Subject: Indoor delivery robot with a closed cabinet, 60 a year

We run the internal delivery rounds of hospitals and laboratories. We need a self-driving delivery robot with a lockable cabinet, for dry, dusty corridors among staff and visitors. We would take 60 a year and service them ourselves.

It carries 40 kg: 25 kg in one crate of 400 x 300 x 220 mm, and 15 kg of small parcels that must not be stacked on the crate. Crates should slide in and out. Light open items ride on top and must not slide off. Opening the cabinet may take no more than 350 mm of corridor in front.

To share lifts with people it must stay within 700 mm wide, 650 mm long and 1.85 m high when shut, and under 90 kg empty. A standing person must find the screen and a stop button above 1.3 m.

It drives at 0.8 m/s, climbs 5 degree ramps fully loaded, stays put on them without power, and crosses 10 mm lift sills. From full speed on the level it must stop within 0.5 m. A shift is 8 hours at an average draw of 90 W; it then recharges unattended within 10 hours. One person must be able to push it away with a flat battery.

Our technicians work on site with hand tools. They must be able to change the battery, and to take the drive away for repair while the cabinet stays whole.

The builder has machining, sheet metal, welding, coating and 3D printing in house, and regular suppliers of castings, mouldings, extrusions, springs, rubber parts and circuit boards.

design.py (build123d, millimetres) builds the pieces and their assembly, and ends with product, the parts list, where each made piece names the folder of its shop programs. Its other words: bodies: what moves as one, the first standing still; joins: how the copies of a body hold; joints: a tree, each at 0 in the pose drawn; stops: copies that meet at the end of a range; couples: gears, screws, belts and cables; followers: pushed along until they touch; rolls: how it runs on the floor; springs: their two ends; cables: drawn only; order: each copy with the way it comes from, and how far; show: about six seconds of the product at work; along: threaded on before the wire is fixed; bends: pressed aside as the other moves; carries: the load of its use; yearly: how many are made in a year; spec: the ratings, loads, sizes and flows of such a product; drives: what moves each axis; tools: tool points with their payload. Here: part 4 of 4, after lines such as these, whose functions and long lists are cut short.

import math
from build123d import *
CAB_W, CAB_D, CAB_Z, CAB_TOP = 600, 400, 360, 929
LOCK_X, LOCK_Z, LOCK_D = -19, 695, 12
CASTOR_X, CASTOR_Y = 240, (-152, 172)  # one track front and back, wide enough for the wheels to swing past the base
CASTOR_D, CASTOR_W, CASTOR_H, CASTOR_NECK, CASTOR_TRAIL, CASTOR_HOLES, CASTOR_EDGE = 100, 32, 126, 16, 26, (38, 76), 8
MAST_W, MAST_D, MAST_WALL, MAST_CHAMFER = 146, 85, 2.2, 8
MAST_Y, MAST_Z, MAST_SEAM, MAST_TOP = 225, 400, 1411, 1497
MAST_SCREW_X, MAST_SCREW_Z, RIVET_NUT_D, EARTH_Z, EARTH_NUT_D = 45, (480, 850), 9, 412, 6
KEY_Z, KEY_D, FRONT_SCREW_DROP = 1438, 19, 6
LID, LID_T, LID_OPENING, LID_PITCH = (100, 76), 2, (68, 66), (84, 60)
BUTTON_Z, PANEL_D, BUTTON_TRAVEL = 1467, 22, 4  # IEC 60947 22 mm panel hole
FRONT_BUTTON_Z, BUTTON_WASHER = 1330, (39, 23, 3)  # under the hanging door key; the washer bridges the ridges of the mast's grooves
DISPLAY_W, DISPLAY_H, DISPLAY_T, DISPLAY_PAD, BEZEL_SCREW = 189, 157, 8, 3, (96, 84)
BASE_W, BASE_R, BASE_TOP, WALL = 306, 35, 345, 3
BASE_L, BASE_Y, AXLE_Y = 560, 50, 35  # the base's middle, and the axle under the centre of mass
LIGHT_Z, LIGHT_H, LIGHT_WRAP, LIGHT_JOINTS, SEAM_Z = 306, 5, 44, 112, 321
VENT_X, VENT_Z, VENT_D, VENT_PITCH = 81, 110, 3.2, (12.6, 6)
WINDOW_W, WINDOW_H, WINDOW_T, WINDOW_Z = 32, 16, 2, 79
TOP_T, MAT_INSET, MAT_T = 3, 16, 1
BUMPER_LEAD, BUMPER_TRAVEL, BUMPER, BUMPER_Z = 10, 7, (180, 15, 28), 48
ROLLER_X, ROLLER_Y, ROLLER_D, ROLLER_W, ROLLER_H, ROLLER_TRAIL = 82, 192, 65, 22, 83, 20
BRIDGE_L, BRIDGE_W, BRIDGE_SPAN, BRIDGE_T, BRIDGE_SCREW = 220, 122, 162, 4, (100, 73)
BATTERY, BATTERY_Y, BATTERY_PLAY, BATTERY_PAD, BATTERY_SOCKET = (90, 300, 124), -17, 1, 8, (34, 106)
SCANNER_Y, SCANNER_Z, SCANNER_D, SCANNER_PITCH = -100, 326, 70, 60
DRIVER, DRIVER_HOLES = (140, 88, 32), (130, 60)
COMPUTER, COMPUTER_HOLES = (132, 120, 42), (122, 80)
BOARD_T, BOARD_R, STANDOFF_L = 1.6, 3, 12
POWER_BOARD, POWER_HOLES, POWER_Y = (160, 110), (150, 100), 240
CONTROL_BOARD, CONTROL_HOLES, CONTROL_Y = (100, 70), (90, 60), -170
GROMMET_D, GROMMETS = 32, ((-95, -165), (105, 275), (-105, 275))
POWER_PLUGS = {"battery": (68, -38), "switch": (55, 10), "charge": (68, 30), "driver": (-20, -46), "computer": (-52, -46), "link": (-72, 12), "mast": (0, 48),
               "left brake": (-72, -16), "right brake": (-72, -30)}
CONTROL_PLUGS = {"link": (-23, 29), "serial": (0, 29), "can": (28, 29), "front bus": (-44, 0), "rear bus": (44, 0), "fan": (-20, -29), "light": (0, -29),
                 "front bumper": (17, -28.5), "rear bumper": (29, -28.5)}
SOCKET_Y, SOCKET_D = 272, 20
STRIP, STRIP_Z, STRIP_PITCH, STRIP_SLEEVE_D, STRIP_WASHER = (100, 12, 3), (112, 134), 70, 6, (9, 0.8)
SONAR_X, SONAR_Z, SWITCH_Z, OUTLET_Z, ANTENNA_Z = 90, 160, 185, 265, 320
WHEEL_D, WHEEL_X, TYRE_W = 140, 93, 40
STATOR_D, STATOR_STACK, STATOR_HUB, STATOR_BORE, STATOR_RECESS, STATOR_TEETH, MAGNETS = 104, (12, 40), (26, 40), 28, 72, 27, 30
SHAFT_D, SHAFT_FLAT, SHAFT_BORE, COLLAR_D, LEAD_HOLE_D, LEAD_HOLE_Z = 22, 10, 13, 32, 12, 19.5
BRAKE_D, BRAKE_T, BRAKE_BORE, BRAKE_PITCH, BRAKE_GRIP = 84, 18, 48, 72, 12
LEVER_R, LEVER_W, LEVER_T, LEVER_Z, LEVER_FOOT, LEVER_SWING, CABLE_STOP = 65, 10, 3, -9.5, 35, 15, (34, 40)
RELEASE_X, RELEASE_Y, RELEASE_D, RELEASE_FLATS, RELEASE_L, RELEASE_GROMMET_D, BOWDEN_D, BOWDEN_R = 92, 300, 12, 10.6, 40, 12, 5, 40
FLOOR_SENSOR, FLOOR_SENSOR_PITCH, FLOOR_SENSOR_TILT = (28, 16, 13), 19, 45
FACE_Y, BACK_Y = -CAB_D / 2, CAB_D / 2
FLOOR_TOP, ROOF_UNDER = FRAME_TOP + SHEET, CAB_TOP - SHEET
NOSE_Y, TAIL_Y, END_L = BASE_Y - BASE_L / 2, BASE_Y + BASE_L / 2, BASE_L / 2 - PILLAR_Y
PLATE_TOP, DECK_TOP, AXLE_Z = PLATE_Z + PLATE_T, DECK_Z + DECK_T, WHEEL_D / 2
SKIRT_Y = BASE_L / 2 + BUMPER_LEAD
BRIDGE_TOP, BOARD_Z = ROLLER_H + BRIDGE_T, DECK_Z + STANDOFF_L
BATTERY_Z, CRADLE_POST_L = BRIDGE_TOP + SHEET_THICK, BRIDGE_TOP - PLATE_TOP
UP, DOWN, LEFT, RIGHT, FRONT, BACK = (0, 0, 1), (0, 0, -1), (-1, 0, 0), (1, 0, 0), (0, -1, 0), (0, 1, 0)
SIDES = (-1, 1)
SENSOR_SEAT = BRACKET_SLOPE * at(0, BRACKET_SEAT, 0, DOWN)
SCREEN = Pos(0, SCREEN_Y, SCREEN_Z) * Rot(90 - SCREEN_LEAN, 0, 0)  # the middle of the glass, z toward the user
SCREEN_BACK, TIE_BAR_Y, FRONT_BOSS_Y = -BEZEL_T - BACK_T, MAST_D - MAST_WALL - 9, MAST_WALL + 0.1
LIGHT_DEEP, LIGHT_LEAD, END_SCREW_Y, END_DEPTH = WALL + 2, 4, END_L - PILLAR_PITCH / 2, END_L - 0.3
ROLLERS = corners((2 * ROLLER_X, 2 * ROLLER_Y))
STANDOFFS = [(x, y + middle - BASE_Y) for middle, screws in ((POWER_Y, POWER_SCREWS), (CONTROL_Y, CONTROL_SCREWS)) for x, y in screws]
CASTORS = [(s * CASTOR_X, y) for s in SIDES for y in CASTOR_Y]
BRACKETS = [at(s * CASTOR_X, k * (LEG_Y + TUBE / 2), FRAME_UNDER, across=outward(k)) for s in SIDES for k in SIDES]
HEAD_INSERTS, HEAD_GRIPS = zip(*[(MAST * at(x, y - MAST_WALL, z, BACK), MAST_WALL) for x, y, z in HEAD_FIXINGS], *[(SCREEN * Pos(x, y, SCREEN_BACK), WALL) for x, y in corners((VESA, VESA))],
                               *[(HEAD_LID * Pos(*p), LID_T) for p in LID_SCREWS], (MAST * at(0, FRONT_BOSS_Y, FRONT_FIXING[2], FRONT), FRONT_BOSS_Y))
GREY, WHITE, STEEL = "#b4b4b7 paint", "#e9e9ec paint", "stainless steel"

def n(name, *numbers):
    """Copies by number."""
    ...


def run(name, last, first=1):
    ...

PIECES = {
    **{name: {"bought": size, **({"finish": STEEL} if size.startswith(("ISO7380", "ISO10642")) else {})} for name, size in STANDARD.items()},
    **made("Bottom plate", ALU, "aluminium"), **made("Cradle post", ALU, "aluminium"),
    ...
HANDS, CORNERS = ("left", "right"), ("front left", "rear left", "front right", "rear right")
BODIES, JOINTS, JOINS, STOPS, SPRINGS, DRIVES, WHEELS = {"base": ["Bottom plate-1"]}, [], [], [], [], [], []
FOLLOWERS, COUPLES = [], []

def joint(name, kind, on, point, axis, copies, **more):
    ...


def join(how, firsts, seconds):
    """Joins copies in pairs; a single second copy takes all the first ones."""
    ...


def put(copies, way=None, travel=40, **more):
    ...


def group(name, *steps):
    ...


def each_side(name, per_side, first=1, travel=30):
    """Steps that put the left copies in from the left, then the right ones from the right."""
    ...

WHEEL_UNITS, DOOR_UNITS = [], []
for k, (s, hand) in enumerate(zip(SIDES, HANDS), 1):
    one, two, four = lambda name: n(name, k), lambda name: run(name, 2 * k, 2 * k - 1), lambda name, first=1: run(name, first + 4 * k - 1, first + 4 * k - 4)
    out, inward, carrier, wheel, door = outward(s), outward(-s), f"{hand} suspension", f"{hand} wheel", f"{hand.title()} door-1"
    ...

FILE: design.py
for k, (corner, (x, y), (rx, ry)) in enumerate(zip(CORNERS, CASTORS, ROLLERS), 1):
    joint(f"{corner} swivel", "hinge", "base", (x, y, CASTOR_H - CASTOR_NECK), UP, n("Castor fork", k))
    joint(f"{corner} castor", "hinge", f"{corner} swivel", (x, y - CASTOR_TRAIL, CASTOR_D / 2), RIGHT, n("Castor hub", k) + n("Castor tyre", k))
    joint(f"{corner} base swivel", "hinge", "base", (rx, BASE_Y + ry, ROLLER_H - 10), UP, n("Base castor fork", k))
    joint(f"{corner} base castor", "hinge", f"{corner} base swivel", (rx, BASE_Y + ry - ROLLER_TRAIL, ROLLER_D / 2), RIGHT, n("Base castor wheel", k))
    WHEELS += [[f"{corner} castor", f"Castor tyre-{k}"], [f"{corner} base castor", f"Base castor wheel-{k}"]]
    join("weld", run("Gusset", 4 * k, 4 * k - 3), n("Leg", 2 * k, 2 * k, 2 * k - 1, 2 * k - 1))
    join("weld", run("Gusset", 4 * k, 4 * k - 3), ["Left rail-1" if x < 0 else "Right rail-1", "Cross tube-1" if y < 0 else "Cross tube-2"] * 2)

for k, (s, end, inward) in enumerate(zip(SIDES, ("front", "rear"), (BACK, FRONT)), 1):
    joint(f"{end} bumper", "slide", "base", (0, BASE_Y + s * SKIRT_Y, PLATE_TOP), inward, [f"Skirt-{k}", *run("Skirt washer", 4 * k, 4 * k - 3), *run("Skirt screw", 4 * k, 4 * k - 3)],
          range=[0, BUMPER_TRAVEL], holds_by=[f"Bumper switch-{k}", f"Skirt-{k}"])
    STOPS += [{"joint": f"{end} bumper", "at": limit, "between": [f"Skirt-{k}", "Bottom plate-1"]} for limit in (0, BUMPER_TRAVEL)]

joint("lock", "hinge", "left door", (LOCK_X, FACE_Y, LOCK_Z), FRONT, ["Lock plug-1", "Lock cam-1", "Cam washer-1", "Cam screw-1"], range=[0, 90], holds_by=["Lock body-1", "Lock plug-1"])
joint("key", "hinge", "base", (0, MAST_Y, KEY_Z), BACK, ["Switch key-1", "Key ring-1", "Door key-1"], range=[0, 45], holds_by=["Key switch-1", "Switch key-1"])
joint("stop button", "slide", "base", (0, MAST_Y + MAST_D + LID_T, BUTTON_Z), FRONT, ["Stop button-1"], range=[0, BUTTON_TRAVEL], holds_by=["Stop switch-1", "Stop button-1"])
joint("front stop button", "slide", "base", (0, MAST_Y, FRONT_BUTTON_Z), BACK, ["Stop button-2"], range=[0, BUTTON_TRAVEL], holds_by=["Stop switch-2", "Stop button-2"])

# cabinet and tray: laps are spot welded, butt seams TIG welded and ground
join("weld", ["Front frame-1", *run("Cabinet deck", 2), *run("Stiffener", 2), *run("Shelf ledge", 2)], ["Cabinet shell-1"])
join("weld", run("Cabinet deck", 2), ["Front frame-1"])
join("weld", ["Door stop-1"], ["Cabinet deck-2"])
join("weld", [*run("Tray rim", 2), "Tray rim-1"], ["Tray floor-1", "Tray floor-1", "Tray rim-2"])
# nuts, studs and standoffs in sheet are self-clinching
join("press", run("Hinge nut", 8), ["Front frame-1"])
join("press", run("Ledge nut", 4), n("Shelf ledge", 1, 1, 2, 2))
join("press", run("Tray stud", 4), ["Tray floor-1"])
join("press", run("Standoff", len(STANDOFFS)), ["Middle deck-1"])
join("press", run("Head insert", len(HEAD_INSERTS)), ["Mast head-1"])
join("press", run("Bezel insert", 4), ["Bezel-1"])
join("crimp", run("Rivet nut", 8), ["Mast-1"] * 4 + n("Side tube", 1, 1, 2, 2))
join("crimp", ["Earth nut-1"], ["Mast-1"])
join("snap", run("Hatch plug", 4), ["Cabinet deck-1"])
join("glue", ["Cross seal-1", *run("Side seal", 2), "Middle seal-1"], ["Door stop-1", "Front frame-1", "Front frame-1", "Right door-1"])
join("glue", ["LED tape-1", "Light strip-1", "Window-1"], ["Nose-1"])
join("glue", ["Window-2", "Antenna-1"], ["Tail-1"])
join("glue", ["Top mat-1", "Display pad-1"], ["Top plate-1", "Display-1"])
join("glue", run("Battery pad", 2), ["Front clamp-1", "Battery clamp-1"])
join("glue", run("Bumper switch", 2), run("Castor bridge", 2))
join("glue", run("Buffer", 2), ["Bottom plate-1"])
join("linked", ["Switch key-1", "Door key-1"], ["Key ring-1"])

FACING = tuple(SCREEN.z_axis.direction)
AWAY = tuple(-v for v in FACING)


def castor(k):
    return [f"Castor {part}-{k}" for part in ("plate", "fork", "hub", "tyre")]


def roller(k):
    return [f"Base castor {part}-{k}" for part in ("stem", "fork", "wheel")]


def through_door(name, lift):
    """Steps for fasteners at the cabinet's side walls, which come in by the door opening."""
    return [put(run(name, 2 * k, 2 * k - 1), path=[[0, 0, lift], [-80 * s, 0, 0], [0, -380, 0]]) for k, s in enumerate(SIDES, 1)]


ORDER = [
    *WHEEL_UNITS,
    group("front bridge", put(["Castor bridge-1"]), put(roller(1), DOWN, 110), put(roller(3), DOWN, 110), put(n("Stem nut", 1, 3), UP), put(["Bumper switch-1"], FRONT)),
    group("rear bridge", put(["Castor bridge-2"]), put(roller(2), DOWN, 110), put(roller(4), DOWN, 110), put(n("Stem nut", 2, 4), UP), put(["Motor driver-1"], UP), put(run("Unit screw", 4), UP),
          put(["Bumper switch-2"], BACK)),
    group("scanner", put(["Scanner seat-1"]), put(["Scanner-1"], UP), put(run("Scanner screw", 4), DOWN)),
    group("deck", put(["Middle deck-1"]), put(run("Standoff", len(STANDOFFS)), DOWN), put(run("Grommet", 3) + run("Release grommet", 2), UP), put(["Power board-1", "Control board-1", "Computer-1"], UP, 60),
          put(run("Board screw", len(STANDOFFS)) + run("Unit screw", 8, 5), UP, 60), put(run("Seat post", 4), UP, 60), put(run("Seat screw", 4), DOWN)),
    group("nose", put(["Nose-1"]), put(["LED tape-1", "Window-1"], FRONT, 60), put(["Light strip-1"], FRONT, 60), put(["Range sensor-1", "Speaker-1", "Fan-1"], BACK, 130), put(["Fan guard-1"], BACK, 130),
          put(run("Lug screw", 4) + run("Fan screw", 4), BACK, 130)),
    group("tail", put(["Tail-1"]), put(["Window-2", "Main switch-1", *run("Ultrasonic sensor", 2), *run("Charging strip", 2)], BACK), put(run("Strip screw", 4), BACK),
          put(["Range sensor-2", "Antenna-1", *run("Panel nut", 3), *run("Strip sleeve", 4)], FRONT, 130),
          put(n("Lug screw", 5, 6) + run("Strip washer", 4), FRONT, 130), put(run("Strip lug", 2), FRONT, 130), put(run("Strip nut", 4), FRONT, 130)),
    *[group(f"clamp {k}", put([clamp]), put(n("Battery pad", k), way)) for k, clamp, way in ((1, "Front clamp-1", BACK), (2, "Battery clamp-1", FRONT))],
    group("top", put(["Top plate-1"]), put(["Top mat-1", "Harness socket-1"], UP), put(["Socket nut-1"], DOWN),
          *[put(n("Release body", k) + n("Release knob", k), UP, 60) for k in (1, 2)], put(run("Release nut", 2), DOWN, 50)),
    put(["Bottom plate-1"]),
    put(run("Guide post", 2) + run("Deck post", 4) + run("Pillar", 4) + run("Cradle post", 2), UP), put(run("Post screw", 6) + run("Pillar screw", 8) + run("Cradle screw", 2), DOWN),
    put(["@front bridge"], UP, 340), put(["@rear bridge"], UP, 340), put(run("Bridge screw", 8), UP, 330),
    put(run("Buffer", 2), UP, 210), put(["@left wheel"], UP, 350), put(["@right wheel"], UP, 350), put(run("Block screw", 8), UP, 280),
    put(run("Guide bush", 2), UP, 140), put(run("Wheel spring", 2), UP, 140), put(run("Spring seat", 2), UP, 130), put(run("Preload nut", 2), UP, 70), put(run("Preload nut", 4, 3), UP, 70),
    put(run("Skirt", 2), DOWN, 70), put(run("Skirt washer", 8), UP, 330), put(run("Skirt screw", 8), UP, 330),
    put(["Battery cradle-1"], UP, 280), put(["@clamp 2"], UP, 280), put(run("Cradle screw", 6, 3), UP, 280),
    put(["@deck"], UP, 140), put(run("Post screw", 8, 7) + run("Coupling stud", 4), UP, 130), put(run("Coupling shim", 4), UP, 130), put(run("Coupling post", 4), UP, 130),
    put(["@scanner"], UP), put(run("Seat screw", 8, 5), UP, 60),
    put(["Battery-1"], FRONT, 380), put(["@clamp 1"], path=[[0, -20, 0], [0, 0, 8], [0, -70, 0]]), put(run("Clamp screw", 2), FRONT),
    put(["@nose"], FRONT, 140), put(["@tail"], BACK, 140), *each_side("Side cover", 1),
    *each_side("Cover screw", 3), *each_side("Cover screw", 3, 7), *each_side("Cover screw", 6, 13),
    put(["@top"], UP, 70), put(run("Top screw", 8), UP),
    group("leg frame", put(["Side tube-1"]), put(run("Cross tube", 4), RIGHT), put(["Side tube-2"], RIGHT), put(run("Leg", 8) + run("Slide rail", 2), DOWN), put(["Left rail-1", "Right rail-1"], DOWN),
          put(run("Gusset", 4) + run("Gusset", 12, 9), FRONT, 60), put(run("Gusset", 8, 5) + run("Gusset", 16, 13), BACK, 80),
          put(n("Sensor bracket", 1, 3), FRONT), put(n("Sensor bracket", 2, 4), BACK), put(run("Rivet nut", 8, 5), UP),
          *[put(castor(k), DOWN) for k in (1, 2, 3, 4)],
          *[put(n("Castor nut", *[k + j for k in (1, 5, 9, 13) for j in pair]), path=[[45 * s, 0, 0], [0, 0, -130]]) for s, pair in zip(SIDES, ((0, 1), (2, 3)))],
          put(run("Castor screw", 16), UP, 300),
          *[put(copies, tuple((bracket * SENSOR_SEAT).z_axis.direction)) for k, bracket in enumerate(BRACKETS, 1) for copies in (n("Floor sensor", k), run("Sensor screw", 2 * k, 2 * k - 1))]),
    put(["@leg frame"], UP, 400), put(run("Coupling screw", 4), UP, 60),
    group("front frame", put(["Front frame-1"]), put(run("Hinge nut", 8), BACK)),
    *[group(f"ledge {k}", put(n("Shelf ledge", k)), put(run("Ledge nut", 2 * k, 2 * k - 1), DOWN)) for k in (1, 2)],
    group("roof", put(["Cabinet deck-2"]), put(["Door stop-1"], DOWN)),
    group("tray", put(["Tray floor-1"]), put(run("Tray stud", 4), UP), put(["Tray rim-1"], FRONT, 200), put(["Tray rim-2"], BACK, 200)),
    group("cabinet", put(["Cabinet shell-1"]), put(run("Stiffener", 2), FRONT, 400), put(["@ledge 1"], FRONT, 400), put(["@ledge 2"], FRONT, 400), put(["Cabinet deck-1"], DOWN, 80), put(["@roof"], UP, 50),
          put(["@front frame"], FRONT), put(["@tray"], UP), *through_door("Tray washer", -50), *through_door("Tray nut", -50)),
    put(["@cabinet"], UP, 60), *through_door("Floor screw", 90),
    put(run("Hatch plug", 4), UP, 20),
    group("lid", put(["Head lid-1"]), put(["Stop switch-1", "Stop button-1"], BACK), put(["Panel nut-4"], FRONT)),
    group("head", put(["Mast head-1"]), put(run("Head insert", 4) + run("Head insert", 12, 9), BACK), put(run("Head insert", 8, 5), FACING), put(["Head insert-13"], FRONT),
          put(["Key switch-1", "Switch key-1"], FRONT), put(["Key switch nut-1"], BACK, 90), put(["@lid"], BACK), put(run("Head screw", 12, 9), BACK), put(["Screen back-1"], FACING), put(run("Head screw", 8, 5), FACING)),
    group("screen", put(["Bezel-1"]), put(run("Bezel insert", 4), AWAY), put(["Display-1"], AWAY), put(["Display pad-1"], AWAY)),
    group("mast", put(["Mast-1"]), put([*run("Rivet nut", 4), "Earth nut-1"], FRONT), put(["Earth lug-1"], FRONT), put(["Earth screw-1"], FRONT),
          put(["Stop switch-2", "Stop button-2"], FRONT), *[put([copy], path=[[0, 32, 0], [0, 0, 110]]) for copy in ("Stop washer-1", "Panel nut-5")], put(["Mast foot-1"], FRONT), put(run("Mast screw", 4), FRONT, 50),
          put(["@head"], UP, 55), put(run("Head screw", 4), BACK), put(["Head screw-13"], FRONT), put(["@screen"], FACING), put(run("Bezel screw", 4), AWAY, 20), put(["Door key-1"], FRONT), put(["Key ring-1"], in_place="opened")),
    put(["Harness plug-1"], UP), put(["@mast"], BACK, 200), put(run("Foot bolt", 4), BACK), put(run("Foot nut", 4), FRONT),
    group("shelf", put(["Shelf-1"]), put(run("Magnet spacer", 2), FRONT), put(n("Door magnet", 3, 4), FRONT), put(run("Spacer screw", 2), BACK)),
    put(["@shelf"], FRONT, 420), put(run("Shelf screw", 4), UP), put(["Cross seal-1", *run("Side seal", 2), *run("Door magnet", 2)], FRONT), put(run("Magnet screw", 2), path=[[0, 15, 0], [0, 0, -40], [0, -80, 0]]),
    *DOOR_UNITS, put(["@right door"], FRONT), put(["@left door"], FRONT, 60),
    *[put(n("Hinge frame leaf", k) + n("Hinge door leaf", k), FRONT) for k in (1, 2, 3, 4)], put(run("Hinge screw", 16), FRONT),
]


def cable(d, finish, *points, body="base", radius=None):
    """A cable along straight runs with round bends; a body's name among the points holds for those after it."""
    stations = []
    for p in points:
        if isinstance(p, str):
            body = p
        else:
            stations.append((body, Vector(p)))
    ways = [(b - a).normalized() for (_, a), (_, b) in zip(stations, stations[1:])]
    through = [(*stations[0], ways[0])]
    for (on, p), a, b in zip(stations[1:], ways, ways[1:]):
        reach = (radius or 3.3 * d) * math.tan(math.radians(a.get_angle(b)) / 2)
        through += [(on, p - a * reach, a), (on, p + b * reach, b)]
    through.append((*stations[-1], ways[-1]))
    return {"d": d, "finish": finish, "through": [[on, [round(v, 1) for v in p], [round(v, 3) for v in way]] for on, p, way in through]}


def rise(board, plug, z):
    """From a plug on a board straight up to the height z."""
    x, y = (POWER_PLUGS if board == "power" else CONTROL_PLUGS)[plug]
    y += POWER_Y if board == "power" else CONTROL_Y
    return [(x, y, BOARD_Z + BOARD_T), (x, y, z)]


def drop(grommet, dx, dy, top, bottom):
    """Down through a grommet of the middle deck."""
    x, y = GROMMETS[grommet]
    return [(x + dx, y + dy, top), (x + dx, y + dy, bottom)]


def motor_leads(s, hand):
    """Phases and encoder, side by side through the hollow shaft and under the battery, the brake's lead over the wheel, and its Bowden cable; each has a bow for the wheel's travel."""
    local = lambda x, y, z: (s * (WHEEL_X + z), AXLE_Y - s * y, AXLE_Z + x)
    carrier, low, out = f"{hand} suspension", -1.5, LEAD_HOLE_Z + 1.2
    lead = lambda start, y, x: [local(start, y, out), local(low, y, out), (s * x, AXLE_Y - s * y, AXLE_Z + low), (s * x, 64, AXLE_Z + low), "base", (s * x, 110, 42), (s * x, 140, 58),
                                (s * x, 173, 58), (s * x, 173, DRIVER_Z), (s * x, DRIVER_FRONT, DRIVER_Z)]
    pull = lambda back: local(LEVER_R, -s * back, LEVER_Z)
    sheath = [carrier, pull(CABLE_STOP[1] + 25), "base", (s * 84, 175, 128), (s * 88, 235, 170), (s * RELEASE_X, RELEASE_Y, 170)]
    knob = lambda depth: (s * RELEASE_X, RELEASE_Y, BASE_TOP + TOP_T - depth)
    lane = [(-100, 150, 180)] if s < 0 else [(100, 165, 175), (-85, 165, 175)]
    return [cable(5, "orange rubber", *lead(STATOR_RECESS / 2, -2.2, 30 + 3 * s), body=carrier), cable(4, BLACK, *lead(21, 2.6, 30 - 3 * s), body=carrier),
            cable(4, RED, local(BRAKE_D / 2, 0, -17), local(95, 0, -17), "base", (s * 100, 55, 208), (s * 102, 100, 175), *lane, *drop(2, 4 * s, -8, 282 + 3 * s, 178)[::-1],
                  *rise("power", f"{hand} brake", 282 + 3 * s)[::-1], body=carrier),
            cable(BOWDEN_D, BLACK, pull(CABLE_STOP[1]), *sheath, knob(RELEASE_L), body=carrier, radius=BOWDEN_R),
            cable(1.5, STEEL, pull(0), *sheath, f"{hand} release", knob(RELEASE_L - 4), body=f"{hand} brake lever", radius=BOWDEN_R)]


def mast_lead(d, x, *end):
    """From the base's plug, with a bow that lets it be pulled, up inside the mast, and tied to the bar in its head."""
    return cable(d, BLACK, (x / 12, SOCKET_Y, PLUG_TOP), (x / 12, SOCKET_Y, 425), (50 + x / 4, SOCKET_Y + x / 4, 490), (x, SOCKET_Y - 8, 580), (x, SOCKET_Y - 8, 1250),
                 *[(x, MAST_Y + TIE_BAR_Y - d / 2 - 0.5, z) for z in (1330, 1395)], *end)


def sensor_socket(k, upper, x=None):
    """One of the two sockets on a floor sensor's inner side, or the point beside it at x."""
    p = (BRACKETS[k] * SENSOR_SEAT * Pos(0, -4 if upper else 4, FLOOR_SENSOR[2] / 2)).position
    return math.copysign(x or CASTOR_X - FLOOR_SENSOR[0] / 2, p.X), p.Y, p.Z


# Supply rails
#   25.6 V  battery, 20 A fuse, shunt, main switch: 4 A on the level, 17 A at peak; 2 x 2.5 mm2, each pair as one round cable
#   25.6 V  motor rail, through two relays in series to the driver, which limits its supply current to 14 A; a third relay first charges its capacitors through 10 ohm
#   25.6 V  brake rail, behind the first and third relay and a 2 A fuse: 0.9 A to release both brakes, then pulsed at 500 Hz, half on, to 12.5 V
#   29.2 V  charging strips, 10 A fuse and diode to the battery's side of the main switch: 7 A
#   12 V    two 3 A converters on the power board: one for the computer (2.1 A), one for display, control board, fan, light, floor and ultrasonic sensors (1.2 A)
#   5 V     converter on the control board, 0.5 A: its logic and the range sensors; the computer's USB feeds the scanner
# Loads and inputs
#   hub motors: one channel of the driver each; phase lead 3 x 1 mm2 (5.6 A rated, 15 A at peak) and a lead of 8 cores for encoder and thermistor, both through the shaft
#   brakes: a plug of four poles each on the power board, switched by its transistor; between pulses their current runs through a Schottky diode (0.1 W) and a second transistor,
#     which opens with the rail, so that only a stop sends it through the suppressor; without current their springs hold the wheels, until the two knobs are pulled
#   hand release: the microswitch of each brake's lever is in series with the relays' coils, so the motors are dead while the robot is pushed
#   bumpers: an analogue input each, 1.65 V at rest, 0 pressed, 3.3 with a lead broken; outside 0.8 to 2.5 V a comparator opens the return of all three relays
#   driver: CAN from the control board; range, ultrasonic and floor sensors: its RS485 bus, the last through the mast harness; fan and light: its two transistor outputs
#   key switch and both stop buttons: in series with the relays' coils through the mast harness, one contact of each stop for the first relay and one for the others; any of them cuts drives and brake rail
#   relays: the control board closes them one by one and reads the voltage behind each, so a welded contact bars the next start
#   mast and cabinet: bonded to the battery's minus by the green wire, on a screw of its own in the mast; its seat and those of the mast foot's screws are masked from paint
#   display, scanner, speaker, antenna and control board: the computer's sockets
BLACK, RED = "black rubber", "red rubber"
PC_FRONT, PC_BACK, PC_Z = BASE_Y - COMPUTER[1] / 2 - 4, BASE_Y + COMPUTER[1] / 2 + 4, DECK_TOP + 14
DRIVER_FRONT, DRIVER_BACK, DRIVER_Z = *(BASE_Y + ROLLER_Y + s * (DRIVER[1] / 2 + 4) for s in SIDES), BRIDGE_TOP + 14
PACK_X, PACK_Y, PACK_Z = BATTERY_SOCKET[0], BATTERY_Y - BATTERY[1] / 2 - 10, BATTERY_Z + BATTERY_SOCKET[1]
WALL_FRONT, WALL_BACK, SOCKET_UNDER, PLUG_TOP = NOSE_Y + WALL, TAIL_Y - WALL, BASE_TOP + TOP_T - 16, BASE_TOP + TOP_T + 42
BUMPER_Y, LANE_X = ROLLER_Y + BRIDGE_W / 2 + 6, 148
CABLES = [
    cable(6, RED, *rise("power", "battery", 300), *drop(1, 0, -7, 300, PACK_Z),
          *[(x, y, PACK_Z) for x, y in ((82, 200), (82, PACK_Y - 22), (PACK_X, PACK_Y - 22), (PACK_X, PACK_Y))]),
    cable(6, RED, *rise("power", "switch", 285), *drop(1, -6, 3, 285, SWITCH_Z), (50, 262, SWITCH_Z), (0, 262, SWITCH_Z), (0, TAIL_Y - 32, SWITCH_Z)),
    cable(6, RED, *rise("power", "driver", 315), (60, 194, 315), *drop(1, 7, 0, 315, 145), (0, DRIVER_FRONT - 22, 145), (0, DRIVER_FRONT - 22, DRIVER_Z), (0, DRIVER_FRONT, DRIVER_Z)),
    *[cable(3, colour, *[(x, y + k, z) for x, y, z in rise("power", "charge", 272)], *drop(1, k, 8, 272, height), (STRIP_PITCH / 2, 300, height), (STRIP_PITCH / 2, WALL_BACK - 6, height))
      for colour, k, height in ((RED, 2.5, STRIP_Z[1]), (BLACK, -2.5, STRIP_Z[0]))],
    *[lead for s, hand in zip(SIDES, HANDS) for lead in motor_leads(s, hand)],
    cable(4, RED, *rise("power", "computer", 272), (-36, 160, 272), (-36, 140, PC_Z), (-36, PC_BACK, PC_Z)),
    cable(5, BLACK, *rise("power", "link", 295), (-74, 170, 295), (-74, -30, 280), (-23, -60, 280), *rise("control", "link", 280)[::-1]),
    cable(4, BLACK, *rise("control", "serial", 272), (0, -70, 272), (0, -45, PC_Z), (0, PC_FRONT, PC_Z)),
    cable(3, "blue rubber", *rise("control", "can", 262), (28, -45, 262), (-84, -30, 262), (-84, 175, 262), *drop(2, 8, -1, 262, 126),
          (-60, DRIVER_BACK + 16, DRIVER_Z), (-36, DRIVER_BACK + 16, DRIVER_Z), (-36, DRIVER_BACK, DRIVER_Z)),
    cable(3, BLACK, *rise("control", "rear bus", 276), (80, -140, 276), (80, 172, 276), (-90, 180, 302), *drop(2, -1, 2, 302, 195), (-SONAR_X, 285, SONAR_Z), (-SONAR_X, TAIL_Y - 22, SONAR_Z)),
    cable(3, BLACK, (5 - SONAR_X, TAIL_Y - 22, SONAR_Z), (5 - SONAR_X, 290, SONAR_Z), (-50, 290, 146), (50, 290, 146), (SONAR_X, 290, SONAR_Z), (SONAR_X, TAIL_Y - 22, SONAR_Z)),
    cable(3, BLACK, (SONAR_X, TAIL_Y - 22, SONAR_Z - 5), (SONAR_X, 294, SONAR_Z - 5), (8, 304, SONAR_Z - 5), (8, 318, 105), (8, 318, WINDOW_Z + 8)),
    cable(3, BLACK, (-8, 318, WINDOW_Z + 8), (-8, 318, 100), (-60, 310, 125), *drop(2, -3, 8, 312, 135)[::-1], (-5, SOCKET_Y, 312), (-5, SOCKET_Y, SOCKET_UNDER)),
    cable(3, BLACK, (4, SOCKET_Y - 3, PLUG_TOP), (4, SOCKET_Y - 3, 412), (30, 260, 412), (30, 260, 380), sensor_socket(3, True, 190), sensor_socket(3, True)),
    *[cable(3, BLACK, sensor_socket(a, False), sensor_socket(a, False, LANE_X), sensor_socket(b, False, LANE_X), sensor_socket(b, False)) for a, b in ((3, 2), (0, 1))],
    cable(3, BLACK, sensor_socket(2, True), sensor_socket(0, True)),
    cable(3, BLACK, *rise("control", "front bus", 265), *drop(0, 4, 4, 265, 150), (-60, -195, 150), (0, WALL_FRONT + 9, 150), (0, WALL_FRONT + 9, WINDOW_Z + 8)),
    *[cable(2.5, BLACK, *[(x, BASE_Y + s * y, z) for x, y, z in ((-BUMPER[0] / 2, BUMPER_Y, BUMPER_Z), (-122, BUMPER_Y, BUMPER_Z), (-122, BUMPER_Y, 140))],
            *way, *rise("control", plug, 284 + 4 * s)[::-1])
      for s, plug, way in ((-1, "front bumper", drop(0, -5, -6, 280, 170)[::-1]), (1, "rear bumper", [*drop(2, -8, 1, 288, 170)[::-1], (-98, 200, 288), (-98, -150, 288)]))],
    cable(2.5, RED, *rise("control", "fan", 272), *drop(0, 3, -5, 272, 175), (VENT_X, WALL_FRONT + 12, 175), (VENT_X, WALL_FRONT + 12, VENT_Z + 25)),
    cable(2.5, RED, *rise("control", "light", LIGHT_Z), (0, NOSE_Y + LIGHT_DEEP, LIGHT_Z)),
    cable(2.5, BLACK, (-36, PC_FRONT, PC_Z), (-36, -35, PC_Z), (-80, -80, 255), *drop(0, -5, 2, 255, VENT_Z), (-VENT_X, -190, VENT_Z), (-VENT_X, WALL_FRONT + 19, VENT_Z)),
    cable(4, BLACK, (38.5, SCANNER_Y, SCANNER_Z + 9), (70, SCANNER_Y, SCANNER_Z + 9), (70, SCANNER_Y, PC_Z), (70, -58, PC_Z), (36, -42, PC_Z), (36, PC_FRONT, PC_Z)),
    cable(2, BLACK, (36, PC_BACK, PC_Z), (36, 150, PC_Z), (36, 185, ANTENNA_Z + 8), (36, 300, ANTENNA_Z), (36, WALL_BACK - 2, ANTENNA_Z)),
    cable(4, BLACK, (0, PC_BACK, PC_Z), (0, 145, PC_Z), (0, 185, 295), (0, SOCKET_Y - 4, 295), (0, SOCKET_Y - 4, SOCKET_UNDER)),
    cable(5, BLACK, *rise("power", "mast", 275), (0, SOCKET_Y + 4, 305), (0, SOCKET_Y + 4, SOCKET_UNDER)),
    mast_lead(5, -28, (-28, 262, 1440), (-28, 262, 1500), tuple((SCREEN * Pos(0, 0, -56)).position), tuple((SCREEN * Pos(0, 0, -WALL - DISPLAY_T - 5)).position)),
    cable(2.5, "green rubber", (-3, SOCKET_Y - 4, PLUG_TOP), (-3, SOCKET_Y - 4, 412), (-MAST_SCREW_X, 250, 412), (-MAST_SCREW_X, 250, 388),
          *[(-MAST_SCREW_X, MAST_Y - 1.5, z) for z in (388, EARTH_Z - 4)]),
    mast_lead(3, 4, (0, 275, 1418), (0, 275, KEY_Z), (0, MAST_Y + 32, KEY_Z)),
    mast_lead(4, 30, (30, 286, 1425), (30, 286, BUTTON_Z), (PANEL_D / 2, 286, BUTTON_Z)),
    cable(4, BLACK, (-8, MAST_Y + 34, FRONT_BUTTON_Z), (-8, 288, FRONT_BUTTON_Z), (-8, 288, 1425), (0, 288, 1440), (0, 288, BUTTON_Z - PANEL_D / 2)),
]

product = {
    "name": "Cabinet delivery robot", "yearly": 60, "pieces": PIECES, "bodies": BODIES, "joints": JOINTS, "joins": JOINS, "stops": STOPS, "springs": SPRINGS,
    "followers": FOLLOWERS, "couples": COUPLES, "bends": [[f"Bumper switch-{k}", f"Skirt-{k}"] for k in (1, 2)], "drives": DRIVES, "cables": CABLES, "order": ORDER,
    "rolls": {"along": list(BACK), "wheels": WHEELS},
    "tools": [{"on": "Cabinet deck-1", "at": [0, 0, FLOOR_TOP], "payload_kg": 40}],
    "carries": [{"on": ["Cabinet deck-1"], "newtons": 250}, {"on": ["Shelf-1"], "newtons": 150}],
    "spec": {"grams": 67000, "volts": 25.6, "watts": 90, "run_hours": 8, "size": [CAB_W, None, 1660]},
    "show": [{"move": {"key": 45, "lock": 90}, "light": True, "seconds": 0.5}, {"move": {"roll": 700}, "seconds": 2},
             {"move": {"lock": 0}, "seconds": 0.3}, {"move": {"left door": 115}, "seconds": 0.7}, {"move": {"right door": 115}, "seconds": 0.7},
             {"move": {"right door": 0}, "seconds": 0.6}, {"move": {"left door": 0}, "seconds": 0.6}, {"move": {"lock": 90}, "seconds": 0.3},
             {"move": {f"{corner} {swivel}": 180 for corner in CORNERS for swivel in ("swivel", "base swivel")}, "seconds": 0.5}, {"move": {"roll": 0}, "seconds": 1.6}],
}
